We rent small driving robots to schools, clubs and event organisers. They are driven all day by beginners, bumped into walls, set down hard on one corner and pulled about by their cables. We need a four-wheel-drive tracked robot chassis, supplied as a kit that our workshop builds and repairs with hand tools. It should be a cheap product, since we replace many units each season.

We add our own 12 V battery and two-channel controller on an equipment tray. The controller must plug in quickly, and only the right way round. The robot drives forwards and backwards and turns on the spot, fully laden, on hard floors and short carpet. Use is indoors and dry, with ordinary dust, at 5 to 35 °C.

| Item | Target or limit |
|---|---|
| Volume | 2,000 kits a year |
| Payload | 1 kg |
| Supply | 12 V |
| Mass of the chassis | at most 1.2 kg |
| Space in our transport case, without tray | 280 × 280 × 100 mm |
| Speed, laden, level floor | 0.2 to 0.5 m/s |
| Clearance between the tracks | at least 20 mm |
| Our equipment tray | 90 × 170 mm, flat underneath, four M3 holes on 74 × 160 mm |
| Hard set-down | 60 N on one wheel, no lasting bend |
| Tug on the control cable | 40 N, no damage |
| Changing a track or a drive | within 10 minutes |

---

**What the loads come to**

I allow 1 kg for the chassis. With 1 kg on top, the robot weighs 19.6 N, or 4.9 N a wheel. The 60 N set-down is about three times the whole laden weight on one wheel, and it sizes the structure.

The drives are sized by turning on the spot, when the tracks scrub sideways. With four wheels 120 mm apart along the track, and friction of 1 on carpet, each wheel must push 19.6 × 60 / (2 × track width). At a 35 mm pulley radius this sets the torque.

**How wide to set the tracks**

| Track width | Turning torque per wheel | Stress at 60 N | Verdict |
|---|---|---|---|
| 190 mm | 0.108 N m | lower | more than the 0.10 N m from which the belt may slip |
| 223 mm | 0.092 N m | shaft 141 MPa, bracket 167 MPa | chosen |
| 255 mm, the widest for the case | 0.081 N m | shaft 220 MPa, bracket 231 MPa | bracket within 2 % of its 235 MPa yield |

Using the full 280 mm of case length would stretch the wheelbase to 195 mm and raise the torque to 0.150 N m. At 150 mm, the 40 mm wide brackets would end flush with the 190 mm deck; at the 120 mm that the belt calls for below, they end 15 mm inside it.

**Pulley size, clearance and speed**

The brackets reach 20 mm below the axles. A 70 mm pulley, 2 mm of belt and 5.5 mm cleats put the axle at 42.5 mm, so the brackets clear the floor by 22.5 mm. A 60 mm pulley would leave 17.5 mm, which is too little.

At 100 rpm the free speed is π × 0.070 × 100 / 60 = 0.37 m/s. At the lasting torque the motor drops to about 69 rpm, or 0.25 m/s.

**Drive: one gear motor on each wheel**

Each pulley sits directly on a centre-shaft gear motor. Making a 32-piece gearbox and motor ourselves makes no sense at 8,000 a year, so it is bought whole.

| Link | Needed | Available |
|---|---|---|
| Motor and reducer | 0.092 N m | 4 mN m × 45.7 × 0.68 = 0.12 N m lasting; 0.39 N m at stall |
| Last gear mesh, 6.5 mm radius | 18 N lasting, 60 N at stall | sintered steel on both gears |
| Output bush, 14 mm long | 4.9 × (43.5 + 42.5) / 14 = 30 N at its outer end, from weight and side force in a turn | sintered bronze |
| Shaft at its 5 mm clip groove | 60 × 28.9 / 12.3 = 141 MPa | steel, no outer support |

The motor has 0.12 − 0.092 = 0.028 N m in hand for belt losses, so deck weight still matters.

**Track: friction or sprocket**

A toothed sprocket needs a tensioner to stop it jumping, and it passes a jammed track straight to the gears. I use a smooth pulley under a slack belt. The wheel load presses the pulley on the belt, which slips at 4.9 N × 35 mm × 0.6 to 0.8 = 0.10 to 0.14 N m, well below stall. The price is that a laden turn on grippy carpet may also slip: at a 150 mm wheelbase it would need 0.115 N m. The wheelbase is therefore 120 mm, where a turn needs 19.6 × 60 / (2 × 223) × 0.035 = 0.092 N m; this costs some steadiness fore and aft. The socket holder stands 55 mm ahead of the deck's middle; at 70 mm, the plug would sit between the front motors' terminals.

A crowned pulley cannot steer a slack belt. Guide teeth, 4 mm wide and 3.2 mm high, therefore run in a central groove and take the side force.

**Deck and brackets**

| Deck | Mass | Result |
|---|---|---|
| 4 mm aluminium | 298 g | turning torque rises to 0.099 N m; conducts under bare boards |
| 1 mm steel tray | 216 g before its flanges | an M3 thread gets two turns; conducts |
| 4 mm phenolic laminate | about 150 g | at least seven turns of M3; insulates |

The laminate deck measures 145 × 190 mm. Its width also serves repair: a gear motor must move 40 mm inward to draw its shaft out of the bracket, and the terminals of opposite motors stand 48 mm apart.

A set-down bends the deck at the inner bracket screws: 60 × 58 mm over a 40 mm strip, less two holes, gives 38 MPa, about double at the holes' edges; the laminate bears some 100 MPa.

The bracket is an L of 1.5 mm steel. Clear of the nose nut, its worst section is at the bend: 60 × 41.7 / 15 = 167 MPa. At 1.2 mm this becomes 261 MPa, and it would stay bent. A notch in its nose hole takes the gearbox key, so the nut does not have to hold the drive torque.

The bracket screws thread upward into the deck. They are M3×5, ending 1.5 + 4 − 5 = 0.5 mm below its top; M3×14 would stand 8.5 mm above it, where the bare ends can scratch hands. A thread stripped by rough use takes a longer screw and a cap nut. Even with cap nuts on the inner screws, a flat lane 100 mm wide is left for the tray. The four fitting screws in it end flush, so each needs a 0.5 mm washer under its head, lest a long one stand proud.

**Pieces and processes**

| Piece | Material | Process | What it asks of the shape |
|---|---|---|---|
| Deck, 1 | phenolic laminate | drilled, tapped and cut out on a router | flat, all work from one side |
| Bracket, 4 | mild steel S235, zinc plated | progressive die | one bend, constant thickness |
| Pulley, 4 | ABS | injection moulded, two holes drilled | draft; two slides for the groove |
| Belt, 2 | natural rubber | compression moulded as a strip, ends lapped and joined | parting in the middle plane |
| Socket holder, 1 | steel DC01 | laser cut, bent, powder coated | one bend, window clear of it |
| Gear motors, screws, nuts, washers, socket, clips | as supplied | bought | standard interfaces |

Brackets and pulleys run to 8,000 a year, enough to carry a die and a mould. The holder, at 2,000, gets no tool of its own.

**Leads and plug**

Eight 1.6 mm leads run to one keyed eight-pole socket under the front of the deck. The controller harness pairs the motors of each side. The lasting current is 4 × 0.22 = 0.9 A; a stalled side draws 1.2 A, which the controller must cut off.

Two P-clips grip the rear motors' leads, so that a snagged lead does not pull on their solder tabs. The front motors' leads have no clip, so a snag still pulls on their tabs; they need one too.

The leads are cut with just enough spare to draw the socket 15 mm forward, out of its holder. Longer ones would hang in loops to about 14 mm from the floor. The lead that could hang lowest has 75 mm free between the socket, 57 mm up, and the front clip, 65.5 mm up. Pulled straight down, its middle reaches (57 + 65.5 − 75) / 2 = 23.8 mm, or 23 mm under its insulation.

**Building and repairing**

1. Screw the brackets under the deck; the motors later cover these screws.
2. Pass each gear motor out through its bracket, key in notch, and tighten the nose nut.
3. Drop the nut into each pulley hub, push the pulley home, and fit the hub screw, washer and end screw.
4. Roll the belts over the rims. Lifting the guide teeth over takes about π × 3.2 = 10 mm in 468 mm, or 2 % stretch.
5. Fit the socket holder and clips, snap in the socket and click in the contacts.

Hand tools suffice: a screwdriver, a 21 mm spanner and a contact extractor. A belt rolls off by hand. A front motor comes out only after the socket holder, which stands in its way; the socket must be unsnapped first, as it covers the holder's front screw. For any drive, two contacts must be drawn out of the socket, and a rear drive's leads must also be freed from both clips.

**Check against the brief**

| Target | Verdict |
|---|---|
| 2,000 a year, cheap | processes suit the volume; not costed, quotes needed |
| 1 kg payload | not assured: a turn needs 0.092 of the motor's 0.12 N m with the load centred, before belt losses, which is still close to the 0.10 N m from which the belt may slip; turning on carpet to be tested, and the pulleys roughened if a belt slips |
| 12 V | met: the motors are rated for it; the controller's stall cut-off is to be confirmed |
| Mass | met, about 0.9 of 1.2 kg; the loads above allow 1 kg |
| Case | met, 248 × 205 × 85 mm in 280 × 280 × 100 mm |
| Speed | met by the motor's ratings, 0.25 to 0.37 m/s |
| 20 mm clearance | met: brackets clear by 22.5 mm, and the leads cannot hang below 23 mm |
| Tray | met once the washers are added: lane of at least 100 × 190 mm, holes on 74 × 160 mm |
| 60 N set-down | shaft, bracket and deck hold a vertical load by calculation, if the supplier confirms a shaft yield above 141 MPa; a tilted landing, the pulley and the plastic gearbox nose to be tested |
| 40 N tug | holder sees 32 MPa in a rearward pull, of DC01's 140 MPa; sideways pulls to be worked out; socket wings and plug latch to be tested. The wings see 20 × 1.9 / 0.96 = 40 MPa, near moist nylon's yield, so the cable needs a clamp on the deck |
| Quick plug, one way only | keyed, so one way is met; it is reached from under the deck, so the time is to be tested |
| 10-minute change | to be tested; the leads and the socket holder add steps to a drive change |
| 5 to 35 °C | met: the motor warms by 27 K at its lasting load, to 62 °C at most; its nylon bears about 80 °C |
| All-day driving | not shown: the supplier must state the gear motor's life at 0.12 N m |
| Wall bumps | not shown: the belts strike first, and the load on shafts and brackets must be worked out |

Known weak spots:
- The wheels overhang their bushes by 29.5 mm.
- There is no tensioner, so moulding shrinkage changes the belt's sag directly; 8 mm of sag is only 1.4 mm of length, so the mould must follow the measured shrinkage.
- The motor terminals are open to dust and need sleeves.

design.py (build123d, millimetres) builds the pieces and their assembly, and ends with product, the parts list, where each made piece names the folder of its shop programs. Its other words: bodies: what moves as one, the first standing still; joins: how the copies of a body hold; joints: a tree, each at 0 in the pose drawn; flexible: thin and springy; couples: gears, screws, belts and cables; rolls: how it runs on the floor; cables: drawn only; order: each copy with the way it comes from, and how far; show: about six seconds of the product at work; along: threaded on before the wire is fixed; bends: pressed aside as the other moves; in_place: wound, tied or threaded where it sits; carries: the load of its use; yearly: how many are made in a year; spec: the ratings, loads, sizes and flows of such a product; drives: what moves each axis; tools: tool points with their payload. Part 1 of 2:

FILE: design.py
"""Four-motor tracked robot chassis: a composite deck, four centre-shaft gear motors on brackets, four pulleys and two cleated belts."""

import functools
import math

from build123d import *


# Layout: x along the axles (the robot's left is +x), y along the tracks (its front is -y)
WHEELBASE = 120
TRACK = 223  # between the pulleys' middle planes
DECK_OVER_AXLE = 29
WHEEL_ANGLE = 15  # of each hub screw, from plumb

# Shop sizes
DRAFT, FINE_DRAFT = 1, 0.6  # on walls; on cores
LEAD_IN, ROOT_R = 0.3, 0.5
M3, M3_CORE, M3_CLOSE, M3_CLEAR, M3_PITCH = 3, 2.5, 3.2, 3.4, 0.5
M2, M2_CLEAR = 2, 2.4

DECK_W, DECK_L, DECK_T = 145, 190, 4
BOLT_ROWS_X = (53.5, 66.5)
BOLT_PITCH_Y = 30
SPARE_D = 3.2  # free holes for the buyer's M3 screws
SPARE_PITCH, SPARE_MIDDLE_COUNT = 30, 4
SPARE_WAIST_X = 45
SPARE_END_X, SPARE_END_Y = 37, 80
SPARE_REAR_X = 11

# Bracket. It and all pieces of the gear motor have z along the shaft, from the face that the gearbox lies on, and +x down
BRACKET_T, BRACKET_W, BRACKET_BEND_R = 1.5, 40, 1.2
BRACKET_FLANGE = 24
BRACKET_UNDER_AXLE = 20
BRACKET_LEG_R, BRACKET_FLANGE_R = 6, 2
BRACKET_HOLE_D = 14.4  # takes the M14 nose
KEYWAY_PLAY, KEYWAY_R = 0.2, 0.8  # a notch in that hole, under the nut, takes the key of the nose

# Gear motor, bought whole and greased for life. Its inside is drawn as such units are built
# Gear housing and gear plate
BOX_D, BOX_L, BOX_EDGE_R = 38, 26, 1
NOSE_D, NOSE_PITCH, NOSE_L, NOSE_CHAMFER = 14, 1.5, 11, 1  # M14 x 1.5, its pitch and length
KEY_W, KEY_REACH, KEY_H = 3, 9.5, 1.3  # at the root of the nose: clocks the gear motor and takes its reaction
BOX_BORE, BOX_WALL, PLATE_T = 34.4, 2, 2
SPIGOT_WALL, SPIGOT_H, SPIGOT_PLAY = 1.2, 2, 0.2
CASE_SCREW_R, CASE_SCREW_ANGLES = 14.7, (90, 205, 320)  # where the gears leave room
CASE_SCREW_D, CASE_SCREW_L, CASE_CLEAR_D = 2.2, 19, 2.5
WELL_D, WELL_DEPTH, WELL_WALL, WELL_FLOOR = 4.6, 5, 1.1, 1.6  # sinks each housing screw's head
CASE_BOSS_D, CASE_BOSS_H = 4.7, 6.8
PIN_BOSS_D, PIN_HOLE_D, PIN_FLOOR = 4, 2.05, 0.8
LUG_W, LUG_PLAY = 2, 0.2  # two lugs flank the ear of the bush

# Gear train: four meshes of 10 to 26 teeth, 45.7 to 1; two acetal gears, then a last mesh of steel on steel
MODULE, PRESSURE_ANGLE, BACKLASH = 0.5, 20, 0.1
PINION_TEETH, WHEEL_TEETH, SHIFT = 10, 26, 0.35  # pinions are shifted out, wheels in
PINION_TIP_RELIEF, TOOTH_ROOT_R = 0.05, 0.15
PIN_D, PIN_L, PIN_ANGLES = 2, 24, (0, 60, 120)
GEAR_FACE, FAST_PINION_FACE, OUTPUT_GEAR_FACE = 3.5, 4.3, 4
RECESS_HUB_D, RECESS_D, RECESS_DEPTH = 5.2, 9.4, 1.5  # cores out the moulded wheels
GEAR_BORE, SPACER_BORE, SPACER_D = 2.03, 2.2, 3.6
STACK_Z, LEVEL, STACK_PLAY = -21, 4.3, 0.3  # a compound gear and a spacer are two levels high
MOTOR_PINION_Z, MOTOR_PINION_FACE, MOTOR_PINION_BORE = -21.5, 4, 2

# Output shaft and its bush
SHAFT_D, SHAFT_PLAY = 6, 0.04
FLAT_DEPTH, FLAT_L = 0.5, 18  # makes its end a D, 5.5 across
SEAT_D, SEAT_TIGHT = 5, 0.01  # the output gear is pressed on a D of the same depth
END_THREAD_L, END_DRILL_L = 7, 9
CLIP_GROOVE_D, CLIP_D, CLIP_T, CLIP_GAP, CLIP_GROOVE_W = 5, 11, 0.7, 4.1, 0.8  # DIN 6799 size 5
CLIP_PLAY = 0.1  # between the clip and the outer shim
BUSH_D, BUSH_TIGHT, BUSH_FLANGE_D, BUSH_FLANGE_T = 8, 0.06, 11, 1
EAR_W, EAR_REACH = 3, 8  # keeps the bush from turning when the nylon swells
SHIM_BORE, SHIM_D, SHIM_T = 6.1, 10, 0.5  # a thrust washer at each end of the bush

# Motor, 500 size: z from its front face
CAN_D, CAN_L, CAN_EDGE_R = 32, 17, 1.2
CAN_T, CAP_T = 0.8, 1.5
PILOT_D, PILOT_H, PILOT_HOLE_D = 6.5, 1.6, 6.6
MOTOR_SCREW_PITCH, MOTOR_SCREW_L, COLLAR_D, COLLAR_H = 17, 4, 3.4, 2
CAP_RECESS, CAP_RIM_T, CAP_RIM_H = 2, 1.2, 1
CAP_RIB_W, CAP_RIB_H, CAP_BOSS_D = 3, 2.5, 9
TAB_R, TAB_W, TAB_T, TAB_L, TAB_POST = 11, 2.4, 0.4, 1.5, 5.5
ROTOR_SHAFT_D, ROTOR_KNURL_D, ROTOR_TAIL = 2, 2.02, 3
ROTOR_BUSH_D, ROTOR_BUSH_L, ROTOR_PLAY, ROTOR_END_PLAY = 5, 2, 0.04, 0.1
ROTOR_BUSH_TIGHT, REAR_BUSH_SINK = 0.02, 0.5  # both bushes are pressed in; the rear one is sunk in the end cap, clear of the brushes
CORE_D, CORE_Z, CORE_L, CORE_HUB_D, POLES = 22.6, -9.5, 5, 8, 3  # a stack of insulated laminations, 0.5 thick
POLE_W, SHOE_T, SHOE_GAP = 6, 1.5, 2.5
COIL_T, COIL_R, COIL_L = 1.8, 5.9, 5  # 465 turns of 0.1 enamelled wire on each pole, joined in delta
COMMUTATOR_D, COMMUTATOR_Z, BRUSH_H = 4, -13.3, 1.2
SEGMENT_T, SEGMENT_GAP = 0.5, 0.3  # the commutator's three segments lie on an insulating core
INSULATOR_D, INSULATOR_PROUD = 2.8, 0.5  # that core stands out at both ends: it keeps the segments off the stack, and takes the thrust on the rear bush
BRUSH_PRELOAD = 0.2  # the commutator bends each leaf aside by so much
AIR_GAP, MAGNET_ARC, MAGNET_L = 0.4, 130, 9

# Pulley: z outward along the axle, from its middle plane
WHEEL_D, WHEEL_W, RIM_T = 70, 20, 3
GROOVE_W, GROOVE_FLOOR_W, GROOVE_DEPTH = 5.6, 4.4, 4
STEP_Z, STEP_D, WEB_D = 4.6, 58, 56
HUB_D, BOSS_H, HUB_SCREW_Z = 14, 0.5, -13
WEB_T, HUB_L = 3, 17
BORE_FLOOR = 3  # the D-shaped bore is blind: the end screw clamps its floor to the end of the shaft
BORE_SEAT = 7  # the length above the floor that fits the shaft; the rest has draft
HUB_LUG_W, HUB_LUG_REACH, HUB_LUG_WALL, HUB_LUG_R = 11, 10, 3.5, 2  # holds the nut of the hub screw
NUT_SLOT_PLAY, NUT_SLOT_CORE_W = 0.2, 3.5  # the nut's slot, and the narrower core below its seat

# Track belt
BELT_W, BELT_T, BELT_SAG = 25, 2, 8
CLEATS, CLEAT_H, CLEAT_ROOT, CLEAT_TIP = 44, 5.5, 2, 1.2
GUIDE_W, GUIDE_H, GUIDE_ROOT, GUIDE_TIP = 4, 3.2, 7.5, 5.5
LAP_RAMP, LAP_ARC = 12, 34  # degrees round the pulley: one end of the strip climbs onto the other, and lies on it

# Fasteners
BRACKET_SCREW_L = 5  # threaded into the deck, and ending 0.5 below its top
HUB_SCREW_L = 12  # a set screw, its head clear of the hub: tightened to 0.2 N m in the hub's nut, its tip bears on the flat of the shaft
SCREW_TIP = 0.76  # the flat end of a machine screw, over its diameter
END_SCREW_L, FITTING_SCREW_L = 8, 6  # the fitting screws end flush with the top of the deck
PAN_HEADS = {M3: (5.6, 2.4), CASE_SCREW_D: (4.2, 1.8), M2: (4, 1.6)}  # across, high
WASHER_BORE, WASHER_D, WASHER_T = 3.2, 9, 0.8  # DIN 9021 M3
NUT_AF, NUT_T = 21, 7  # ISO 8675 M14 x 1.5, tightened to 2 N m with a thread locker for plastics
HUB_NUT_AF, HUB_NUT_T = 5.5, 1.8  # DIN 562 M3

# Leads, and their socket: Micro-Fit 3.0, 2 x 4, with panel ears. It has y along its poles, from the front face of its holder
LEAD_D = 1.6
SOCKET_W, SOCKET_H, SOCKET_L, SOCKET_AHEAD = 12.9, 6.9, 17, 6
CELL_PITCH, CELL_COLUMNS, CELL_ROWS, CELL_W, CRIMP_DEPTH, MATING_DEPTH = 3, 4, 2, 2.4, 5, 7
WING_SPAN, WING_T, WING_H = 21, 1.2, 4  # two wings bear on the front of the holder
SNAP_GAP, SNAP_T, SNAP_BARB, SNAP_RAMP_L, SNAP_PLAY = 0.9, 0.8, 0.8, 3.5, 0.5  # and two arms catch behind it, on a panel of up to 2.5 with its coat
CATCH_W, CATCH_L, CATCH_H = 2, 3, 1.2  # for the latch of the buyer's plug

# Socket holder and lead clips, screwed into holes of the deck from below
HOLDER_T, HOLDER_W, HOLDER_BEND_R, HOLDER_CORNER_R = 2, 24, 2, 3
HOLDER_Y, HOLDER_L, HOLDER_DROP, SOCKET_DROP = -55, 46, 21, 12
WINDOW_PLAY = 0.4  # round the socket, with room for the coat
P_CLIP_BORE, P_CLIP_T, P_CLIP_W, P_CLIP_OFFSET = 3.5, 1, 8, 7.5  # grips the four leads of the rear motors
FRONT_CLIP_X = 18  # beside the socket holder

# Sizes that follow from the others
AXLE_Z = WHEEL_D / 2 + BELT_T + CLEAT_H
DECK_Z = AXLE_Z + DECK_OVER_AXLE
FLANGE_OVER_AXLE = DECK_OVER_AXLE - DECK_T
MOUNT_X = DECK_W / 2 - BRACKET_T
WHEEL_Z = TRACK / 2 - MOUNT_X
BOSS_Z = WEB_T / 2 + BOSS_H
HOUSING_L = BOX_L - PLATE_T
STAGE_RATIO = WHEEL_TEETH / PINION_TEETH
CENTRES = MODULE * (PINION_TEETH + WHEEL_TEETH) / 2
GEAR_L = 2 * LEVEL
STACK_TOP = STACK_Z + 4 * LEVEL + STACK_PLAY
SHIM_Z = -BOX_WALL - BUSH_FLANGE_T - SHIM_T
SHAFT_START, SHAFT_END = SHIM_Z - OUTPUT_GEAR_FACE, WHEEL_Z + BOSS_Z - BORE_FLOOR
SHAFT_R = (SHAFT_D - SHAFT_PLAY) / 2
FLAT_X = SHAFT_R - FLAT_DEPTH
CLIP_Z = NOSE_L + SHIM_T + CLIP_PLAY
HUB_NUT_X = HUB_LUG_REACH - HUB_LUG_WALL - HUB_NUT_T
UNDERSIDE_Z = DECK_Z - DECK_T
SOCKET_AT = (0, HOLDER_Y, UNDERSIDE_Z - SOCKET_DROP)
SNAP_SPAN = SOCKET_W + 2 * (SNAP_GAP + SNAP_T)
CAN_BORE = CAN_D - 2 * CAN_T
CAP_Z = -CAN_L + CAP_RECESS  # the end cap's sunken outer face
REAR_BUSH_Z = CAP_Z + CAP_T - REAR_BUSH_SINK  # its thrust face
SEGMENT_END_Z = CORE_Z - INSULATOR_PROUD
TAB_TIP_Z = -CAN_L - CAP_RIB_H - TAB_L
SLOPE, FINE_SLOPE = math.tan(math.radians(DRAFT)), math.tan(math.radians(FINE_DRAFT))

ON_FACE = (Align.CENTER, Align.CENTER, Align.MIN)
UNDER_FACE = (Align.CENTER, Align.CENTER, Align.MAX)


def polar(radius, angle):
    return radius * math.cos(math.radians(angle)), radius * math.sin(math.radians(angle))


def corner(sketch, x, y):
    return sketch.vertices().sort_by_distance((x, y))[0]


def d_outline(diameter):
    """A circle with a flat toward +x."""
    with BuildSketch(mode=Mode.PRIVATE) as outline:
        Circle(diameter / 2)
        split(bisect_by=Plane.YZ.offset(diameter / 2 - FLAT_DEPTH), keep=Keep.BOTTOM)
    return outline.sketch


def boss_roots(part, diameter, z):
    """The circles where bosses of that diameter stand on the face at z."""
    return part.edges().filter_by(GeomType.CIRCLE).filter_by(lambda edge: math.isclose(edge.radius, diameter / 2) and math.isclose(edge.arc_center.Z, z))


SIDES = (1, -1)
BOLT_HOLES = [(side * x, end * WHEELBASE / 2 + row * BOLT_PITCH_Y / 2) for end in SIDES for side in SIDES for x in BOLT_ROWS_X for row in SIDES]
HOLDER_HOLES = [(0, -1.5 * SPARE_PITCH), (0, -0.5 * SPARE_PITCH)]
CLIP_HOLES = [(FRONT_CLIP_X, -SPARE_PITCH), (0, 1.5 * SPARE_PITCH)]
TAPPED_HOLES = [*BOLT_HOLES, *HOLDER_HOLES, *CLIP_HOLES]
HOLE_PATTERN = [
    *[(0, SPARE_PITCH * (k - (SPARE_MIDDLE_COUNT - 1) / 2)) for k in range(SPARE_MIDDLE_COUNT)],
    *[(side * SPARE_WAIST_X, 0) for side in SIDES],
    *[(side * x, end * SPARE_PITCH) for side in SIDES for end in SIDES for x in BOLT_ROWS_X],
    *[(side * SPARE_END_X, end * SPARE_END_Y) for side in SIDES for end in SIDES],
    *[(side * SPARE_REAR_X, SPARE_END_Y) for side in SIDES],
]
SPARE_HOLES = [hole for hole in HOLE_PATTERN if hole not in TAPPED_HOLES]
PIN_SPOTS = [polar(CENTRES, angle) for angle in PIN_ANGLES]
CASE_SCREW_SPOTS = [polar(CASE_SCREW_R, angle) for angle in CASE_SCREW_ANGLES]
MOTOR_SCREW_SPOTS = [(0, side * MOTOR_SCREW_PITCH / 2) for side in SIDES]


# ---------------------------------------------------------------- Chassis


def make_deck():
    with BuildPart() as deck:
        with BuildSketch():
            Rectangle(DECK_W, DECK_L)
        extrude(amount=-DECK_T)
        with Locations(*TAPPED_HOLES):
            Hole(M3 / 2)
        with Locations(*SPARE_HOLES):
            Hole(SPARE_D / 2)
    return deck.part


def make_bracket():
    top, tip = -FLANGE_OVER_AXLE, BRACKET_T - BRACKET_FLANGE
    with BuildPart() as bracket:
        with BuildSketch(Plane.XZ) as section:
            Polygon((top, BRACKET_T), (top, tip), (top + BRACKET_T, tip), (top + BRACKET_T, 0), (BRACKET_UNDER_AXLE, 0), (BRACKET_UNDER_AXLE, BRACKET_T), align=None)
            fillet(corner(section, top, BRACKET_T), BRACKET_BEND_R + BRACKET_T)
            fillet(corner(section, top + BRACKET_T, 0), BRACKET_BEND_R)
        extrude(amount=BRACKET_W / 2, both=True)
        fillet(bracket.edges().filter_by(Axis.Z).group_by(Axis.X)[-1], BRACKET_LEG_R)
        fillet(bracket.edges().filter_by(Axis.X).group_by(Axis.Z)[0], BRACKET_FLANGE_R)
        Hole(BRACKET_HOLE_D / 2)
        with BuildSketch():
            RectangleRounded(KEY_REACH + KEYWAY_PLAY, KEY_W + KEYWAY_PLAY, KEYWAY_R, align=(Align.MIN, Align.CENTER))
        extrude(amount=BRACKET_T, mode=Mode.SUBTRACT)
        with BuildSketch(Plane.YZ.offset(top)):
            with Locations(*[(row * BOLT_PITCH_Y / 2, x - MOUNT_X) for x in BOLT_ROWS_X for row in SIDES]):
                Circle(M3_CLEAR / 2)
        extrude(amount=BRACKET_T, mode=Mode.SUBTRACT)
    return bracket.part


def window_corners():
    """The holder's window about the socket's axis, with a notch below that keys the socket by its catch."""
    x, z = (SNAP_SPAN + WINDOW_PLAY) / 2, (SOCKET_H + WINDOW_PLAY) / 2
    notch = (CATCH_W + WINDOW_PLAY) / 2
    half = [(x, z), (x, -z), (notch, -z), (notch, -z - CATCH_H)]
    return [*[(-x, z) for x, z in half], *reversed(half)]


def make_socket_holder():
    with BuildPart() as holder:
        with BuildSketch(Plane.YZ) as section:
            Polygon((0, 0), (0, -HOLDER_DROP), (HOLDER_T, -HOLDER_DROP), (HOLDER_T, -HOLDER_T), (HOLDER_L, -HOLDER_T), (HOLDER_L, 0), align=None)
            fillet(corner(section, 0, 0), HOLDER_BEND_R + HOLDER_T)
            fillet(corner(section, HOLDER_T, -HOLDER_T), HOLDER_BEND_R)
        extrude(amount=HOLDER_W / 2, both=True)
        fillet(holder.edges().filter_by(Axis.Z).group_by(Axis.Y)[-1], HOLDER_CORNER_R)
        fillet(holder.edges().filter_by(Axis.Y).group_by(Axis.Z)[0], HOLDER_CORNER_R)
        with Locations(*[(x, y - HOLDER_Y) for x, y in HOLDER_HOLES]):
            Hole(M3_CLEAR / 2, HOLDER_T)
        with BuildSketch(Plane.XZ):
            with Locations((0, -SOCKET_DROP)):
                Polygon(*window_corners(), align=None)
        extrude(amount=-HOLDER_T, mode=Mode.SUBTRACT)
    return holder.part


def pulley_moulding():
    rim, edge, web = WHEEL_D / 2, WHEEL_W / 2, WEB_T / 2
    lip = rim - RIM_T
    face = [(rim - GROOVE_DEPTH, GROOVE_FLOOR_W / 2), (rim, GROOVE_W / 2), (rim, edge - LEAD_IN), (rim - LEAD_IN, edge), (lip, edge),
            (lip - SLOPE * (edge - STEP_Z), STEP_Z), (STEP_D / 2, STEP_Z), (WEB_D / 2, web)]
    boss = [(HUB_D / 2 + BOSS_H, web), (HUB_D / 2, BOSS_Z), (0, BOSS_Z)]
    hub = [(0, -HUB_L), (HUB_D / 2 - SLOPE * (HUB_L - web), -HUB_L), (HUB_D / 2, -web)]
    seat_z, slot_x, slot_t = BOSS_Z - BORE_FLOOR - BORE_SEAT, HUB_NUT_X + (HUB_NUT_T - NUT_SLOT_PLAY) / 2, HUB_NUT_T + NUT_SLOT_PLAY
    with BuildPart() as pulley:
        with BuildSketch(Plane.XZ) as section:
            Polygon(*hub, *[(r, -z) for r, z in reversed(face)], *face, *boss, align=None)
            for side in SIDES:
                for r, z in ((rim - GROOVE_DEPTH, GROOVE_FLOOR_W / 2), (lip, STEP_Z), (WEB_D / 2, web)):
                    fillet(corner(section, r, side * z), ROOT_R)
            fillet(corner(section, HUB_D / 2, -web), ROOT_R)
        revolve(axis=Axis.Z)
        with BuildSketch(Plane.XY.offset(-web)):
            RectangleRounded(HUB_LUG_REACH, HUB_LUG_W, HUB_LUG_R, align=(Align.MIN, Align.CENTER))
        extrude(amount=web - HUB_L, taper=DRAFT)
        extrude(Pos(Z=seat_z) * d_outline(SHAFT_D), BORE_SEAT, mode=Mode.SUBTRACT)
        loft([Pos(Z=seat_z) * d_outline(SHAFT_D), Pos(Z=-HUB_L) * d_outline(SHAFT_D + 2 * FINE_SLOPE * (HUB_L + seat_z))], mode=Mode.SUBTRACT)
        with BuildSketch(Plane.XY.offset(HUB_SCREW_Z + HUB_NUT_AF / 2)):
            with Locations((slot_x, 0)):
                Rectangle(slot_t, HUB_NUT_AF + NUT_SLOT_PLAY)
        extrude(amount=-HUB_L - HUB_SCREW_Z - HUB_NUT_AF / 2, taper=-FINE_DRAFT, mode=Mode.SUBTRACT)
        with BuildSketch(Plane.XY.offset(HUB_SCREW_Z + HUB_NUT_AF / 2)):
            with Locations((slot_x, 0)):
                Rectangle(slot_t, NUT_SLOT_CORE_W)
        extrude(amount=-web - HUB_SCREW_Z - HUB_NUT_AF / 2, taper=FINE_DRAFT, mode=Mode.SUBTRACT)
        chamfer(pulley.faces().sort_by(Axis.Z)[0].inner_wires().edges(), LEAD_IN)
    return pulley.part


def make_pulley():
    with BuildPart() as pulley:
        add(pulley_moulding())
        with Locations((0, 0, BOSS_Z)):
            Hole(M3_CLEAR / 2, BORE_FLOOR)
        with Locations(Location((HUB_LUG_REACH, 0, HUB_SCREW_Z), (0, 90, 0))):
            Hole(M3_CLOSE / 2, HUB_LUG_REACH)
    return pulley.part


def belt_loop(lift):
    """The line that runs lift outside the belt's inner face: round both pulleys, straight on the floor, sagging on top."""
    half, r = WHEELBASE / 2, WHEEL_D / 2 + lift
    lean = 2 * math.atan(BELT_SAG / half)
    x, y = half - r * math.sin(lean), r * math.cos(lean)
    with BuildLine(mode=Mode.PRIVATE) as loop:
        Line((0, -r), (half, -r))
        ThreePointArc((half, -r), (half + r, 0), (x, y))
        ThreePointArc((x, y), (0, r - BELT_SAG), (-x, y))
        ThreePointArc((-x, y), (-half - r, 0), (-half, -r))
        Line((-half, -r), (0, -r))
    return loop.wire()


def lap_outline():
    """The doubled length where the strip's ends are joined, about the centre of the pulley that it lies on."""
    under, over = WHEEL_D / 2 + BELT_T / 2, WHEEL_D / 2 + 2 * BELT_T
    foot, top, end = -90, -90 - LAP_RAMP, -90 - LAP_RAMP - LAP_ARC
    with BuildSketch(mode=Mode.PRIVATE) as lap:
        with BuildLine():
            Polyline(polar(under, foot), polar(over - BELT_T, foot), polar(over, top))
            RadiusArc(polar(over, top), polar(over, end), over)
            Line(polar(over, end), polar(under, end))
            RadiusArc(polar(under, end), polar(under, foot), -under)
        make_face()
    return lap.sketch


def make_belt():
    middle = belt_loop(BELT_T / 2)
    steps = [(k + 0.5) / CLEATS for k in range(CLEATS)]
    pitches = [Location(middle @ s, math.degrees(math.atan2((middle % s).Y, (middle % s).X))) for s in steps]
    cleat, guide = BELT_T / 2 + CLEAT_H, BELT_T / 2 + GUIDE_H
    with BuildPart() as belt:
        with BuildSketch():
            add(Face(belt_loop(BELT_T), [belt_loop(0)]))
            with Locations((-WHEELBASE / 2, 0)):
                add(lap_outline())
            with Locations(*pitches):
                Polygon((-CLEAT_ROOT / 2, 0), (-CLEAT_TIP / 2, -cleat), (CLEAT_TIP / 2, -cleat), (CLEAT_ROOT / 2, 0), align=None)
        extrude(amount=BELT_W / 2, both=True)
        with BuildSketch():
            with Locations(*pitches):
                Polygon((GUIDE_ROOT / 2, 0), (GUIDE_TIP / 2, guide), (-GUIDE_TIP / 2, guide), (-GUIDE_ROOT / 2, 0), align=None)
        extrude(amount=GUIDE_W / 2, both=True)
    return belt.part


# ---------------------------------------------------------------- Gear motor, bought whole: its gearbox


def make_gear_housing():
    front, bore, nose = BOX_D / 2 - SLOPE * HOUSING_L, BOX_BORE / 2, NOSE_D / 2
    with BuildPart() as housing:
        with BuildSketch(Plane.XZ) as section:
            Polygon((BOX_D / 2, -HOUSING_L), (front, 0), (nose, 0), (nose, NOSE_L - NOSE_CHAMFER), (nose - NOSE_CHAMFER, NOSE_L),
                    (BUSH_D / 2, NOSE_L), (BUSH_D / 2, LEAD_IN - BOX_WALL), (BUSH_D / 2 + LEAD_IN, -BOX_WALL),
                    (bore - SLOPE * (HOUSING_L - BOX_WALL), -BOX_WALL), (bore, LEAD_IN - HOUSING_L), (bore + LEAD_IN, -HOUSING_L), align=None)
            fillet(corner(section, front, 0), BOX_EDGE_R)
            fillet(corner(section, bore, -BOX_WALL), 2 * ROOT_R)
        revolve(axis=Axis.Z)
        with BuildSketch(Plane.XY.offset(-BOX_WALL)):
            with Locations(*CASE_SCREW_SPOTS):
                Circle(WELL_D / 2 + WELL_WALL)
        extrude(amount=BOX_WALL - WELL_DEPTH - WELL_FLOOR, taper=DRAFT)
        with BuildSketch():
            with Locations(*CASE_SCREW_SPOTS):
                Circle(WELL_D / 2 + SLOPE * WELL_DEPTH)
        extrude(amount=-WELL_DEPTH, taper=DRAFT, mode=Mode.SUBTRACT)
        with Locations(*CASE_SCREW_SPOTS):
            Hole(CASE_CLEAR_D / 2, WELL_DEPTH + WELL_FLOOR)
        with BuildSketch(Plane.XY.offset(-BOX_WALL)):
            with Locations(*PIN_SPOTS):
                Circle(PIN_BOSS_D / 2)
        extrude(amount=STACK_TOP + BOX_WALL, taper=DRAFT)
        fillet(boss_roots(housing, PIN_BOSS_D, -BOX_WALL), ROOT_R)
        with Locations(Plane.XY.offset(STACK_TOP).reverse()):
            with Locations(*[(x, -y) for x, y in PIN_SPOTS]):
                CounterSinkHole(PIN_HOLE_D / 2, PIN_HOLE_D / 2 + LEAD_IN, -STACK_TOP - PIN_FLOOR, 90)
        with BuildSketch(Plane.XY.offset(-BOX_WALL)):
            with Locations(*[(side * (EAR_W + LUG_PLAY + LUG_W) / 2, LUG_W / 2 - EAR_REACH) for side in SIDES]):
                RectangleRounded(LUG_W, LUG_W, ROOT_R)
        extrude(amount=-BUSH_FLANGE_T)
        with BuildSketch(Plane.XY.offset(KEY_H - LEAD_IN), mode=Mode.PRIVATE) as key:
            with Locations((KEY_REACH, 0)):
                RectangleRounded(KEY_REACH - (BUSH_D + NOSE_D) / 4, KEY_W, KEYWAY_R, align=(Align.MAX, Align.CENTER))
        extrude(key.sketch, LEAD_IN - KEY_H)
        extrude(key.sketch, LEAD_IN, taper=45)
    return housing.part


def make_gear_plate():
    spigot, boss_top = (BOX_BORE - SPIGOT_PLAY) / 2, CASE_BOSS_H - HOUSING_L
    with BuildPart() as plate:
        with BuildSketch(Plane.XZ) as section:
            Polygon((PILOT_HOLE_D / 2 + LEAD_IN, -BOX_L), (BOX_D / 2, -BOX_L), (BOX_D / 2, -HOUSING_L), (spigot, -HOUSING_L),
                    (spigot - SLOPE * SPIGOT_H, SPIGOT_H - HOUSING_L), (spigot - SPIGOT_WALL, SPIGOT_H - HOUSING_L), (spigot - SPIGOT_WALL - SLOPE * SPIGOT_H, -HOUSING_L),
                    (PILOT_HOLE_D / 2, -HOUSING_L), (PILOT_HOLE_D / 2, LEAD_IN - BOX_L), align=None)
            fillet(corner(section, BOX_D / 2, -BOX_L), BOX_EDGE_R)
            fillet(corner(section, spigot - SPIGOT_WALL, -HOUSING_L), ROOT_R)
        revolve(axis=Axis.Z)
        with BuildSketch(Plane.XY.offset(-HOUSING_L)):
            with Locations(*CASE_SCREW_SPOTS):
                Circle(CASE_BOSS_D / 2)
        extrude(amount=CASE_BOSS_H, taper=DRAFT)
        with BuildSketch(Plane.XY.offset(-HOUSING_L)):
            with Locations(*PIN_SPOTS):
                Circle(PIN_BOSS_D / 2)
        extrude(amount=STACK_Z + HOUSING_L, taper=DRAFT)
        fillet(boss_roots(plate, PIN_BOSS_D, -HOUSING_L), LEAD_IN)
        with Locations(*[(x, y, boss_top) for x, y in CASE_SCREW_SPOTS]):
            Hole(CASE_SCREW_D / 2, boss_top + WELL_DEPTH + CASE_SCREW_L + ROOT_R)
        with Locations(*[(x, y, STACK_Z) for x, y in PIN_SPOTS]):
            CounterSinkHole(PIN_HOLE_D / 2, PIN_HOLE_D / 2 + LEAD_IN, STACK_Z + BOX_L - PIN_FLOOR, 90)
        with Locations(*[(x, y, -HOUSING_L) for x, y in MOTOR_SCREW_SPOTS]):
            Hole(M2_CLEAR / 2, PLATE_T)
    return plate.part


@functools.cache
def gear_outline(teeth, shift, tip_relief=0.0):
    """Involute teeth with one tooth on +x; each gear of a pair gives half of the backlash."""
    pitch, pressure = MODULE * teeth / 2, math.radians(PRESSURE_ANGLE)
    base, root, tip = pitch * math.cos(pressure), pitch + MODULE * (shift - 1.25), pitch + MODULE * (shift + 1) - tip_relief
    thickness = MODULE * (math.pi / 2 + 2 * shift * math.tan(pressure)) - BACKLASH / 2

    def half_angle(radius):
        roll = math.acos(base / radius)
        return math.degrees(thickness / (2 * pitch) + math.tan(pressure) - pressure - math.tan(roll) + roll)

    flank = [(r, half_angle(r)) for r in (base, (base + tip) / 2, tip)]
    foot, land = half_angle(base), half_angle(tip)
    with BuildSketch(mode=Mode.PRIVATE) as tooth:
        with BuildLine():
            Polyline(polar(base, -foot), polar(root - MODULE, -foot), polar(root - MODULE, foot), polar(base, foot))
            for side in SIDES:
                ThreePointArc(*[polar(r, side * angle) for r, angle in flank])
            ThreePointArc(polar(tip, -land), (tip, 0), polar(tip, land))
        make_face()
    with BuildSketch(mode=Mode.PRIVATE) as outline:
        Circle(root)
        with PolarLocations(0, teeth):
            add(tooth.sketch)
        fillet(outline.vertices().filter_by(lambda vertex: math.isclose(Vector(vertex).length, root, abs_tol=1e-4)), TOOTH_ROOT_R)
    return outline.sketch


def pinion_outline():
    return gear_outline(PINION_TEETH, SHIFT, PINION_TIP_RELIEF)


def wheel_outline():
    return gear_outline(WHEEL_TEETH, -SHIFT)


def make_motor_pinion():
    with BuildPart() as pinion:
        extrude(pinion_outline(), MOTOR_PINION_FACE)
        with Locations(Plane.XY.reverse()):
            CounterSinkHole(MOTOR_PINION_BORE / 2, MOTOR_PINION_BORE / 2 + LEAD_IN, MOTOR_PINION_FACE, 90)
    return pinion.part


def acetal_gear(sleeve):
    """A wheel and its pinion, with a sleeve of that length at each end."""
    with BuildPart() as gear:
        extrude(wheel_outline(), GEAR_FACE)
        extrude(pinion_outline(), GEAR_FACE + FAST_PINION_FACE)
        with Locations((0, 0, -sleeve)):
            Cylinder(SPACER_D / 2, GEAR_L + 2 * sleeve, align=ON_FACE)
        with BuildSketch():
            Circle(RECESS_D / 2)
            Circle(RECESS_HUB_D / 2, mode=Mode.SUBTRACT)
        extrude(amount=RECESS_DEPTH, mode=Mode.SUBTRACT)
        with Locations(Plane.XY.offset(-sleeve).reverse()):
            CounterSinkHole(GEAR_BORE / 2, GEAR_BORE / 2 + LEAD_IN, GEAR_L + 2 * sleeve, 90)
    return gear.part


def make_fast_gear():
    return acetal_gear(0)


def make_middle_gear():
    return acetal_gear(LEVEL)


def make_slow_gear():
    with BuildPart() as gear:
        extrude(wheel_outline(), GEAR_FACE)
        extrude(pinion_outline(), GEAR_L)
        with Locations(Plane.XY.reverse()):
            CounterSinkHole(GEAR_BORE / 2, GEAR_BORE / 2 + LEAD_IN, GEAR_L, 90)
    return gear.part


def make_output_gear():
    with BuildPart() as gear:
        extrude(wheel_outline(), OUTPUT_GEAR_FACE)
        extrude(d_outline(SEAT_D), OUTPUT_GEAR_FACE, mode=Mode.SUBTRACT)
        chamfer(gear.faces().sort_by(Axis.Z)[-1].inner_wires()[0].edges(), LEAD_IN)
    return gear.part


def ring(bore, diameter, length):
    with BuildPart() as part:
        with BuildSketch():
            Circle(diameter / 2)
            Circle(bore / 2, mode=Mode.SUBTRACT)
        extrude(amount=length)
    return part.part


def make_long_spacer():
    length = 2 * LEVEL
    with BuildPart() as spacer:
        Cone(SPACER_D / 2, SPACER_D / 2 + FINE_SLOPE * length, length, align=ON_FACE)
        Cone(SPACER_BORE / 2, SPACER_BORE / 2 + FINE_SLOPE * length, length, align=ON_FACE, mode=Mode.SUBTRACT)
    return spacer.part


def flange_outline():
    with BuildSketch(mode=Mode.PRIVATE) as outline:
        Circle(BUSH_FLANGE_D / 2)
        Rectangle(EAR_W, EAR_REACH, align=(Align.CENTER, Align.MAX))
        fillet(outline.vertices().filter_by(lambda vertex: math.isclose(abs(vertex.X), EAR_W / 2)), ROOT_R)
    return outline.sketch


def make_output_bush():
    with BuildPart() as bush:
        extrude(Pos(Z=-BOX_WALL) * flange_outline(), -BUSH_FLANGE_T)
        with Locations((0, 0, -BOX_WALL)):
            Cylinder((BUSH_D + BUSH_TIGHT) / 2, BOX_WALL + NOSE_L, align=ON_FACE)
        chamfer(bush.edges().sort_by(Axis.Z)[-1], LEAD_IN)
        with Locations(Plane.XY.offset(-BOX_WALL - BUSH_FLANGE_T).reverse()):
            CounterSinkHole(SHAFT_D / 2, SHAFT_D / 2 + LEAD_IN, BUSH_FLANGE_T + BOX_WALL + NOSE_L, 90)
    return bush.part


def make_output_shaft():
    seat, groove = (SEAT_D + SEAT_TIGHT) / 2, CLIP_GROOVE_D / 2
    with BuildPart() as shaft:
        with BuildSketch(Plane.XZ):
            Polygon((0, SHAFT_START), (seat - LEAD_IN, SHAFT_START), (seat, SHAFT_START + LEAD_IN), (seat, SHIM_Z), (SHAFT_R, SHIM_Z),
                    (SHAFT_R, CLIP_Z), (groove, CLIP_Z), (groove, CLIP_Z + CLIP_GROOVE_W), (SHAFT_R, CLIP_Z + CLIP_GROOVE_W),
                    (SHAFT_R, SHAFT_END - LEAD_IN), (SHAFT_R - LEAD_IN, SHAFT_END), (0, SHAFT_END), align=None)
        revolve(axis=Axis.Z)
        with Locations((seat - FLAT_DEPTH, 0, SHAFT_START)):
            Box(SHAFT_D, SHAFT_D, OUTPUT_GEAR_FACE, align=(Align.MIN, Align.CENTER, Align.MIN), mode=Mode.SUBTRACT)
        with Locations((FLAT_X, 0, SHAFT_END)):
            Box(SHAFT_D, SHAFT_D, FLAT_L, align=(Align.MIN, Align.CENTER, Align.MAX), mode=Mode.SUBTRACT)
        with Locations((0, 0, SHAFT_END)):
            CounterSinkHole(M3 / 2, M3_CLEAR / 2, END_THREAD_L, 90)
            Hole(M3_CORE / 2, END_DRILL_L)
    return shaft.part


# ---------------------------------------------------------------- Gear motor, bought whole: its motor


def make_motor_can():
    with BuildPart() as can:
        Cylinder(CAN_D / 2, CAN_L, align=UNDER_FACE)
        fillet(can.edges().sort_by(Axis.Z)[-1], CAN_EDGE_R)
        with Locations((0, 0, -CAN_T)):
            Cylinder(CAN_BORE / 2, CAN_L, align=UNDER_FACE, mode=Mode.SUBTRACT)
        Cylinder(PILOT_D / 2, PILOT_H, align=ON_FACE)
        Hole(ROTOR_BUSH_D / 2)
        with Locations(*MOTOR_SCREW_SPOTS):
            Cylinder(COLLAR_D / 2, COLLAR_H, align=UNDER_FACE)
            Hole(M2 / 2, COLLAR_H)
        with Locations(*[(0, side * CAN_D / 2, -CAN_L) for side in SIDES]):  # crimp notches
            Box(CAP_RIB_W, 4 * CAN_T, CAP_RIM_H, align=ON_FACE, mode=Mode.SUBTRACT)
    return can.part


def make_motor_cap():
    rib_h = CAP_RECESS + CAP_RIB_H
    with BuildPart() as cap:
        with Locations((0, 0, CAP_Z)):
            Cylinder(CAN_BORE / 2, CAP_T, align=ON_FACE)
        with BuildSketch(Plane.XY.offset(CAP_Z)):
            Circle(CAN_BORE / 2)
            Circle(CAN_BORE / 2 - CAP_RIM_T, mode=Mode.SUBTRACT)
        extrude(amount=-CAP_RECESS - CAP_RIM_H)
        with BuildSketch(Plane.XY.offset(CAP_Z)):
            Rectangle(CAN_BORE - CAP_RIM_T, CAP_RIB_W)
            Rectangle(CAP_RIB_W, CAN_BORE - CAP_RIM_T)
            Circle(CAP_BOSS_D / 2)
            with GridLocations(0, 2 * TAB_R, 1, 2):
                RectangleRounded(TAB_POST, TAB_POST, CAP_RIM_T)
        extrude(amount=-rib_h)
        with Locations((0, 0, CAP_Z + CAP_T)):
            CounterBoreHole(ROTOR_BUSH_D / 4, ROTOR_BUSH_D / 2, REAR_BUSH_SINK + ROTOR_BUSH_L, 2 * ROTOR_BUSH_L)
        with BuildSketch(Plane.XY.offset(CAP_Z + CAP_T)):
            with GridLocations(0, 2 * TAB_R, 1, 2):
                Rectangle(TAB_W, TAB_T)
        extrude(amount=-CAP_T - rib_h, mode=Mode.SUBTRACT)
    return cap.part


def make_motor_brush():
    """A leaf that presses on the commutator, and its solder tab through the end cap."""
    reach = COMMUTATOR_D / 2 - BRUSH_PRELOAD
    with BuildPart() as brush:
        with BuildSketch(Plane.XY.offset(CAP_Z + CAP_T + BRUSH_H)):
            with Locations((0, TAB_R)):
                Rectangle(TAB_W, TAB_T)
        extrude(amount=TAB_TIP_Z - (CAP_Z + CAP_T + BRUSH_H))
        with BuildSketch(Plane.XY.offset(CAP_Z + CAP_T)):
            Polygon((reach, -reach / 2), (reach + TAB_T, -reach / 2), (reach + TAB_T, TAB_R + TAB_T / 2), (0, TAB_R + TAB_T / 2), (0, TAB_R - TAB_T / 2), (reach, TAB_R - TAB_T / 2), align=None)
        extrude(amount=BRUSH_H)
    return brush.part


def make_motor_magnet():
    inner = CORE_D / 2 + AIR_GAP
    with BuildPart() as magnet:
        with BuildSketch(Plane.XZ):
            with Locations((inner, CORE_Z + CORE_L / 2)):
                Rectangle(CAN_BORE / 2 - inner, MAGNET_L, align=(Align.MIN, Align.CENTER))
        revolve(axis=Axis.Z, revolution_arc=MAGNET_ARC)
    return magnet.part


def make_motor_bush():
    return ring(ROTOR_SHAFT_D + ROTOR_PLAY, ROTOR_BUSH_D + ROTOR_BUSH_TIGHT, ROTOR_BUSH_L)


def make_motor_rotor():
    shaft_start, shaft_end = CAP_Z + CAP_T - ROTOR_TAIL, BOX_L + MOTOR_PINION_Z + MOTOR_PINION_FACE
    with BuildPart() as rotor:
        with BuildSketch(Plane.XY.offset(CORE_Z)):
            Circle(CORE_D / 2)
            Circle(CORE_D / 2 - SHOE_T, mode=Mode.SUBTRACT)
            with PolarLocations(CORE_D / 2, POLES, 180 / POLES):
                Rectangle(4 * SHOE_T, SHOE_GAP, mode=Mode.SUBTRACT)
            with PolarLocations(0, POLES):
                Rectangle((CORE_D - SHOE_T) / 2, POLE_W, align=(Align.MIN, Align.CENTER))
            Circle(CORE_HUB_D / 2)
        extrude(amount=CORE_L)
        with Locations((0, 0, shaft_start)):
            Cylinder(ROTOR_SHAFT_D / 2, shaft_end - shaft_start, align=ON_FACE)
        with Locations((0, 0, shaft_end)):  # knurl for the pinion
            Cylinder(ROTOR_KNURL_D / 2, MOTOR_PINION_FACE, align=UNDER_FACE)
        with Locations((0, 0, CORE_Z + CORE_L)):  # thrust sleeve
            Cylinder(COMMUTATOR_D / 2, PILOT_H - ROTOR_BUSH_L - ROTOR_END_PLAY - CORE_Z - CORE_L, align=ON_FACE)
    return rotor.part


def make_motor_winding():
    """Three coils round the poles, joined to the commutator."""
    with BuildPart() as winding:
        for k in range(POLES):
            with BuildSketch(Plane(Rot(Z=k * 360 / POLES) * Plane.YZ.offset(COIL_R).location)):
                with Locations((0, CORE_Z + CORE_L / 2)):
                    RectangleRounded(POLE_W + 2 * COIL_T, CORE_L + 2 * COIL_T, COIL_T)
                    Rectangle(POLE_W, CORE_L, mode=Mode.SUBTRACT)
            extrude(amount=COIL_L / 2, both=True)
        with BuildSketch(Plane.XY.offset(SEGMENT_END_Z)):
            with PolarLocations(0, POLES):
                Rectangle(COIL_R, COIL_T / 2, align=(Align.MIN, Align.CENTER))
        extrude(amount=-COIL_T / 4)
        with Locations((0, 0, COMMUTATOR_Z)):
            Cylinder(COMMUTATOR_D / 2, SEGMENT_END_Z - COMMUTATOR_Z, align=ON_FACE)
        with BuildSketch(Plane.XY.offset(COMMUTATOR_Z)):
            with PolarLocations(COMMUTATOR_D / 2, POLES):
                Rectangle(2 * SEGMENT_T, SEGMENT_GAP)
        extrude(amount=SEGMENT_END_Z - COMMUTATOR_Z, mode=Mode.SUBTRACT)
        with Locations((0, 0, COMMUTATOR_Z - INSULATOR_PROUD)):  # insulating core
            Cylinder(INSULATOR_D / 2, CORE_Z - COMMUTATOR_Z + INSULATOR_PROUD, align=ON_FACE)
        Hole(ROTOR_SHAFT_D / 2, CAN_L)
    return winding.part


# ---------------------------------------------------------------- Standard parts


def pan_screw(d, length, point=None):
    """Pan head with a cross recess; point: the length of a tapping screw's cone."""
    head_d, head_h = PAN_HEADS[d]
    tip_r, tip_l = (0.1 * d, point) if point else (SCREW_TIP * d / 2, (1 - SCREW_TIP) * d / 2)
    with BuildPart() as screw:
        with BuildSketch(Plane.XZ) as section:
            Polygon((0, -length), (tip_r, -length), (d / 2, tip_l - length), (d / 2, 0), (head_d / 2, 0), (head_d / 2, head_h), (0, head_h), align=None)
            fillet(corner(section, head_d / 2, head_h), head_h / 2)
        revolve(axis=Axis.Z)
        for plane in (Plane.XZ, Plane.YZ):
            with BuildSketch(plane):
                Polygon((-d / 2, head_h), (-d / 6, head_h / 4), (d / 6, head_h / 4), (d / 2, head_h), align=None)
            extrude(amount=d / 8, both=True, mode=Mode.SUBTRACT)
    return screw.part


def make_bracket_screw():
    return pan_screw(M3, BRACKET_SCREW_L)


def make_hub_screw():
    return pan_screw(M3, HUB_SCREW_L)


def make_end_screw():
    return pan_screw(M3, END_SCREW_L)


def make_fitting_screw():
    return pan_screw(M3, FITTING_SCREW_L)


def make_motor_screw():
    return pan_screw(M2, MOTOR_SCREW_L)


def make_housing_screw():
    return pan_screw(CASE_SCREW_D, CASE_SCREW_L, point=0.8 * CASE_SCREW_D)


def make_end_washer():
    return ring(WASHER_BORE, WASHER_D, WASHER_T)


def make_shim():
    return ring(SHIM_BORE, SHIM_D, SHIM_T)


def make_gear_pin():
    with BuildPart() as pin:
        Cylinder(PIN_D / 2, PIN_L, align=ON_FACE)
        chamfer(pin.edges().filter_by(GeomType.CIRCLE), PIN_D / 10)
    return pin.part


def make_shaft_clip():
    with BuildPart() as clip:
        with BuildSketch():
            Circle(CLIP_D / 2)
            Circle(CLIP_GROOVE_D / 2, mode=Mode.SUBTRACT)
            Rectangle(CLIP_D, CLIP_GAP, align=(Align.MIN, Align.CENTER), mode=Mode.SUBTRACT)
        extrude(amount=CLIP_T)
    return clip.part


def make_nose_nut():
    tip = NUT_AF / 2 / math.cos(math.radians(30))
    bevel = (tip - NUT_AF / 2) * math.tan(math.radians(30))
    with BuildPart() as nut:
        with BuildSketch(Plane.XZ):
            Polygon((NOSE_D / 2, 0), (NUT_AF / 2, 0), (tip, bevel), (tip, NUT_T - bevel), (NUT_AF / 2, NUT_T), (NOSE_D / 2, NUT_T), align=None)
        revolve(axis=Axis.Z)
        with BuildSketch():
            RegularPolygon(tip, 6, rotation=30)
        extrude(amount=NUT_T, mode=Mode.INTERSECT)
    return nut.part


def make_hub_nut():
    with BuildPart() as nut:
        Box(HUB_NUT_AF, HUB_NUT_AF, HUB_NUT_T, align=ON_FACE)
        Hole(M3 / 2)
    return nut.part


def make_socket():
    """The leads are crimped in from the front; the buyer's plug goes into the keyed cells from behind, and latches on the catch."""
    rear, side, barb_y = SOCKET_L - SOCKET_AHEAD, SOCKET_W / 2, HOLDER_T + SNAP_PLAY
    inner, outer = side + SNAP_GAP, SNAP_SPAN / 2
    with BuildPart() as socket:
        with Locations((0, -SOCKET_AHEAD, 0)):
            Box(SOCKET_W, SOCKET_L, SOCKET_H, align=(Align.CENTER, Align.MIN, Align.CENTER))
        with BuildSketch():
            Polygon((side, rear), (side, rear - WING_T), (inner, rear - WING_T), (inner, ROOT_R), (outer, ROOT_R), (outer, barb_y),
                    (outer + SNAP_BARB, barb_y), (outer, barb_y + SNAP_RAMP_L), (outer, rear - ROOT_R), (outer - ROOT_R, rear), align=None)
            mirror(about=Plane.YZ)
            Rectangle(WING_SPAN, WING_T, align=(Align.CENTER, Align.MAX))
        extrude(amount=WING_H / 2, both=True)
        with BuildSketch(Plane.YZ):
            with Locations((rear - CATCH_L, -SOCKET_H / 2)):
                Polygon((0, 0), (0, -CATCH_H), (CATCH_L, 0), align=None)
        extrude(amount=CATCH_W / 2, both=True)
        with BuildSketch(Plane.XZ.offset(SOCKET_AHEAD)):
            with GridLocations(CELL_PITCH, CELL_PITCH, CELL_COLUMNS, CELL_ROWS):
                Rectangle(CELL_W, CELL_W)
        extrude(amount=-CRIMP_DEPTH, mode=Mode.SUBTRACT)
        with BuildSketch(Plane.XZ.offset(-rear)) as cells:
            with GridLocations(CELL_PITCH, CELL_PITCH, CELL_COLUMNS, CELL_ROWS):
                Rectangle(CELL_W, CELL_W)
            chamfer(cells.vertices().group_by(Axis.Y)[-1], CELL_W / 4)
        extrude(amount=MATING_DEPTH, mode=Mode.SUBTRACT)
    return socket.part


def make_lead_clip():
    """A P-clip with its screw hole at the origin, and its loop along y."""
    loop = P_CLIP_BORE / 2 + P_CLIP_T
    with BuildPart() as clip:
        with BuildSketch(Plane.XZ):
            with Locations((P_CLIP_OFFSET, 0)):
                Rectangle(P_CLIP_OFFSET + P_CLIP_W / 2, 2 * P_CLIP_T, align=(Align.MAX, Align.MAX))
            with Locations((P_CLIP_OFFSET, -loop)):
                Circle(loop)
                Circle(P_CLIP_BORE / 2, mode=Mode.SUBTRACT)
        extrude(amount=P_CLIP_W / 2, both=True)
        fillet(clip.edges().filter_by(Axis.Z).group_by(Axis.X)[0], P_CLIP_W / 3)
        Hole(M3_CLEAR / 2, 2 * P_CLIP_T)
    return clip.part


# ---------------------------------------------------------------- Places

# The four drives, in the order of their copies' numbers: name, side (x), end (y)
CORNERS = [("front left", 1, -1), ("front right", -1, -1), ("rear left", 1, 1), ("rear right", -1, 1)]
MOUNTS = [Location(Plane((side * MOUNT_X, end * WHEELBASE / 2, AXLE_Z), x_dir=(0, 0, -1), z_dir=(side, 0, 0))) for _, side, end in CORNERS]
MOTORS = [mount * Pos(Z=-BOX_L) for mount in MOUNTS]
SHAFTS = [mount * Rot(Z=WHEEL_ANGLE) for mount in MOUNTS]
WHEELS = [shaft * Pos(Z=WHEEL_Z) for shaft in SHAFTS]


def pinion_angle(pinion_at, wheel_at, wheel_angle):
    """The angle at which a pinion's teeth lie in the gaps of its wheel."""
    toward = math.degrees(math.atan2(pinion_at[1] - wheel_at[1], pinion_at[0] - wheel_at[0]))
    return (toward + 180 + (toward - wheel_angle) * STAGE_RATIO - 180 / PINION_TEETH) % 360


THIRD_ANGLE = pinion_angle(PIN_SPOTS[2], (0, 0), WHEEL_ANGLE)
SECOND_ANGLE = pinion_angle(PIN_SPOTS[1], PIN_SPOTS[2], THIRD_ANGLE)
FIRST_ANGLE = pinion_angle(PIN_SPOTS[0], PIN_SPOTS[1], SECOND_ANGLE)
ROTOR_ANGLE = pinion_angle((0, 0), PIN_SPOTS[0], FIRST_ANGLE)


def on_pin(pin, level, angle=None):
    """A spacer's or gear's place on its pin; the end play is shared out along the stack."""
    return Location((*PIN_SPOTS[pin], STACK_Z + level * (LEVEL + STACK_PLAY / 4) + (0 if angle is None else STACK_PLAY / 8)), angle or 0)

if __name__ == "__main__":
    deck, bracket, pulley, belt = make_deck(), make_bracket(), make_pulley(), make_belt()
    holder, socket, lead_clip, fitting_screw = make_socket_holder(), make_socket(), make_lead_clip(), make_fitting_screw()
    housing, plate, bush, shaft = make_gear_housing(), make_gear_plate(), make_output_bush(), make_output_shaft()
    pinion, fast_gear, middle_gear, slow_gear, output_gear = make_motor_pinion(), make_fast_gear(), make_middle_gear(), make_slow_gear(), make_output_gear()
    long_spacer, pin, shim, clip = make_long_spacer(), make_gear_pin(), make_shim(), make_shaft_clip()
    can, cap, brush, magnet = make_motor_can(), make_motor_cap(), make_motor_brush(), make_motor_magnet()
    motor_bush, rotor, winding = make_motor_bush(), make_motor_rotor(), make_motor_winding()
    bracket_screw, hub_screw, end_screw, washer = make_bracket_screw(), make_hub_screw(), make_end_screw(), make_end_washer()
    motor_screw, housing_screw, nut, hub_nut = make_motor_screw(), make_housing_screw(), make_nose_nut(), make_hub_nut()
    assembly = Compound(children=[
        Pos(Z=DECK_Z) * deck,  # Deck-1
        *[m * bracket for m in MOUNTS],  # Bracket
        *[Pos(x, y, UNDERSIDE_Z - BRACKET_T) * Rot(X=180) * bracket_screw for x, y in BOLT_HOLES],  # Bracket screw
        *[m * Pos(Z=BRACKET_T) * nut for m in MOUNTS],  # Nose nut
        *[m * housing for m in MOUNTS],  # Gear housing
        *[m * plate for m in MOUNTS],  # Gear plate
        *[m * Pos(x, y, -WELL_DEPTH) * housing_screw for m in MOUNTS for x, y in CASE_SCREW_SPOTS],  # Housing screw
        *[m * Pos(x, y, PIN_FLOOR - BOX_L) * pin for m in MOUNTS for x, y in PIN_SPOTS],  # Gear pin
        *[m * on_pin(*spot) * long_spacer for m in MOUNTS for spot in ((0, 2), (2, 0))],  # Long spacer
        *[m * on_pin(0, 0, FIRST_ANGLE) * fast_gear for m in MOUNTS],  # Fast gear
        *[m * on_pin(1, 1, SECOND_ANGLE) * middle_gear for m in MOUNTS],  # Middle gear
        *[m * on_pin(2, 2, THIRD_ANGLE) * slow_gear for m in MOUNTS],  # Slow gear
        *[m * Pos(Z=MOTOR_PINION_Z) * Rot(Z=ROTOR_ANGLE) * pinion for m in MOUNTS],  # Motor pinion
        *[m * bush for m in MOUNTS],  # Output bush
        *[s * shaft for s in SHAFTS],  # Output shaft
        *[s * Pos(Z=SHAFT_START) * output_gear for s in SHAFTS],  # Output gear
        *[s * Pos(Z=z) * shim for s in SHAFTS for z in (SHIM_Z, NOSE_L)],  # Shim
        *[s * Pos(Z=CLIP_Z) * clip for s in SHAFTS],  # Shaft clip
        *[m * can for m in MOTORS],  # Motor can
        *[m * cap for m in MOTORS],  # Motor cap
        *[m * Rot(Z=turn - MAGNET_ARC / 2) * magnet for m in MOTORS for turn in (0, 180)],  # Motor magnet
        *[m * Rot(Z=turn) * brush for m in MOTORS for turn in (0, 180)],  # Motor brush
        *[m * Pos(Z=z - ROTOR_BUSH_L) * motor_bush for m in MOTORS for z in (PILOT_H, REAR_BUSH_Z)],  # Motor bush
        *[m * rotor for m in MOTORS],  # Motor rotor
        *[m * winding for m in MOTORS],  # Motor winding
        *[m * Pos(x, y, PLATE_T) * motor_screw for m in MOTORS for x, y in MOTOR_SCREW_SPOTS],  # Motor screw
        *[w * pulley for w in WHEELS],  # Pulley
        *[w * Pos(HUB_NUT_X, 0, HUB_SCREW_Z) * Rot(Y=90) * hub_nut for w in WHEELS],  # Hub nut
        *[w * Pos(FLAT_X + HUB_SCREW_L, 0, HUB_SCREW_Z) * Rot(Y=90) * hub_screw for w in WHEELS],  # Hub screw
        *[w * Pos(Z=BOSS_Z) * washer for w in WHEELS],  # End washer
        *[w * Pos(Z=BOSS_Z + WASHER_T) * end_screw for w in WHEELS],  # End screw
        *[Rot(Z=turn) * Pos(TRACK / 2, 0, AXLE_Z) * Location(Plane.YZ) * belt for turn in (0, 180)],  # Belt
        Pos(0, HOLDER_Y, UNDERSIDE_Z) * holder,  # Socket holder-1
        Pos(SOCKET_AT) * socket,  # Socket-1
        *[Pos(x, y, UNDERSIDE_Z) * lead_clip for x, y in CLIP_HOLES],  # Lead clip
        *[Pos(x, y, UNDERSIDE_Z - HOLDER_T) * Rot(X=180) * fitting_screw for x, y in (*HOLDER_HOLES, *CLIP_HOLES)],  # Fitting screw
    ])


# ---------------------------------------------------------------- Product

# The 500-size motor has 20 ohm, runs free at 4600 rpm and 0.05 A, and stalls at 12.5 mN m and 0.6 A; the greased gears pass 68 % of its torque.
# At its lasting load it gives 4 mN m at 0.22 A, loses 1 W and warms by 27 K, and the wheel turns at 69 rpm; 0.29 N m is a load for seconds.
RATED_TORQUE, PEAK_TORQUE, WHEEL_RPM = 0.12, 0.39, 100  # at each wheel: lasting load, stall, and the speed without load
GEAR_MOTOR = (f"centre-shaft gear motor, 12 V, {WHEEL_RPM} rpm, {RATED_TORQUE} N m at 0.22 A, stall {PEAK_TORQUE} N m at 0.6 A, "
              f"greased spur gearbox, keyed nose, {SHAFT_D} mm D-shaft")
LOCKED = "with nylon patch"
DOWN, ALONG_AXLE = [0, 0, -1], [1, 0, 0]

# The parts of one gear motor: copies, material, finish, grams
GEAR_MOTOR_PARTS = {
    "Gear housing": (1, "PA6", "#f0ebe0 plastic", 8.9),
    "Gear plate": (1, "PA6", "#f0ebe0 plastic", 3.2),
    "Housing screw": (3, "steel", "zinc steel", 0.7),
    "Gear pin": (3, "bearing steel 100Cr6", "steel", 0.6),
    "Long spacer": (2, "PA6", "#f0ebe0 plastic", 0.06),
    "Motor pinion": (1, "brass C360", "brass", 0.6),
    "Fast gear": (1, "acetal (POM)", "white plastic", 0.6),
    "Middle gear": (1, "acetal (POM)", "white plastic", 0.7),
    "Slow gear": (1, "sintered steel", "steel", 3.5),
    "Output gear": (1, "sintered steel", "steel", 2.9),
    "Output bush": (1, "sintered bronze", "bronze", 2.4),
    "Output shaft": (1, "steel", "nickel", 9.4),
    "Shim": (2, "steel", "steel", 0.2),
    "Shaft clip": (1, "spring steel", "blackened steel", 0.3),
    "Motor screw": (2, "steel", "zinc steel", 0.2),
    "Motor can": (1, "steel", "#dfe4ee paint", 15),
    "Motor cap": (1, "PA6", "#e3d0c0 plastic", 2.5),
    "Motor magnet": (2, "ferrite", "dark grey plastic", 4.7),
    "Motor brush": (2, "phosphor bronze", "brass", 0.1),
    "Motor bush": (2, "sintered bronze", "bronze", 0.2),
    "Motor rotor": (1, "electrical steel M400-50A", "steel", 8),
    "Motor winding": (1, "copper", "copper", 5.5),
}
GEAR_MOTOR_THREADS = {
    "Gear housing": [{"male": True, "d": NOSE_D, "pitch": NOSE_PITCH, "from": [0, 0, NOSE_L], "to": [0, 0, 0]}],
    "Output shaft": [{"male": False, "d": M3, "pitch": M3_PITCH, "from": [0, 0, SHAFT_END], "to": [0, 0, SHAFT_END - END_THREAD_L]}],
}
DRIVES = [(n, name, side, mount) for n, ((name, side, _), mount) in enumerate(zip(CORNERS, MOUNTS), 1)]


def copies(piece, n, each=1):
    """The copies of a piece that belong to drive n."""
    return [f"{piece}-{(n - 1) * each + k + 1}" for k in range(each)]


def spot(place, x=0, y=0, z=0):
    return [round(v, 3) for v in (place * Pos(x, y, z)).position]


def drive_bodies(n, name):
    return {
        f"{name} wheel": [*copies("Shim", n, 2), *[f"{piece}-{n}" for piece in ("Output shaft", "Output gear", "Shaft clip", "Pulley", "Hub nut", "Hub screw", "End washer", "End screw")]],
        f"{name} gear 3": [f"Slow gear-{n}"],
        f"{name} gear 2": [f"Middle gear-{n}"],
        f"{name} gear 1": [f"Fast gear-{n}"],
        f"{name} rotor": [f"{piece}-{n}" for piece in ("Motor rotor", "Motor winding", "Motor pinion")],
    }


def drive_joints(name, mount):
    axes = {"wheel": (0, 0), "gear 3": PIN_SPOTS[2], "gear 2": PIN_SPOTS[1], "gear 1": PIN_SPOTS[0], "rotor": (0, 0)}
    return [{"name": f"{name} {part}", "type": "hinge", "on": "chassis", "moves": f"{name} {part}", "at": spot(mount, *at), "axis": ALONG_AXLE} for part, at in axes.items()]


def drive_couples(n, name):
    train = [("wheel", f"Output gear-{n}"), ("gear 3", f"Slow gear-{n}"), ("gear 2", f"Middle gear-{n}"), ("gear 1", f"Fast gear-{n}"), ("rotor", f"Motor pinion-{n}")]
    return [{"follows": f"{name} {fast}", "drive": f"{name} {slow}", "ratio": -STAGE_RATIO, "between": [pinion, wheel]} for (slow, wheel), (fast, pinion) in zip(train, train[1:])]


def put(names, way, travel):
    return {"put": names, "from": way, "travel": travel}


def corner_steps(n, name, side):
    out, back = [side, 0, 0], [-side, 0, 0]
    gear_motor = [copy for piece, (each, *_) in GEAR_MOTOR_PARTS.items() for copy in copies(piece, n, each)]
    return [
        {"put": gear_motor, "path": [[-side * (SHAFT_END + 0.5), 0, 0], [0, 0, -50]]},
        put([f"Nose nut-{n}"], out, 45),
        {"group": f"{name} pulley", "steps": [{"put": [f"Pulley-{n}"]}, put([f"Hub nut-{n}"], back, 10)]},
        put([f"@{name} pulley"], out, 25),
        put([f"Hub screw-{n}"], [0, side * math.sin(math.radians(WHEEL_ANGLE)), -math.cos(math.radians(WHEEL_ANGLE))], 15),
        put([f"End washer-{n}"], out, 15),
        put([f"End screw-{n}"], out, 15),
    ]
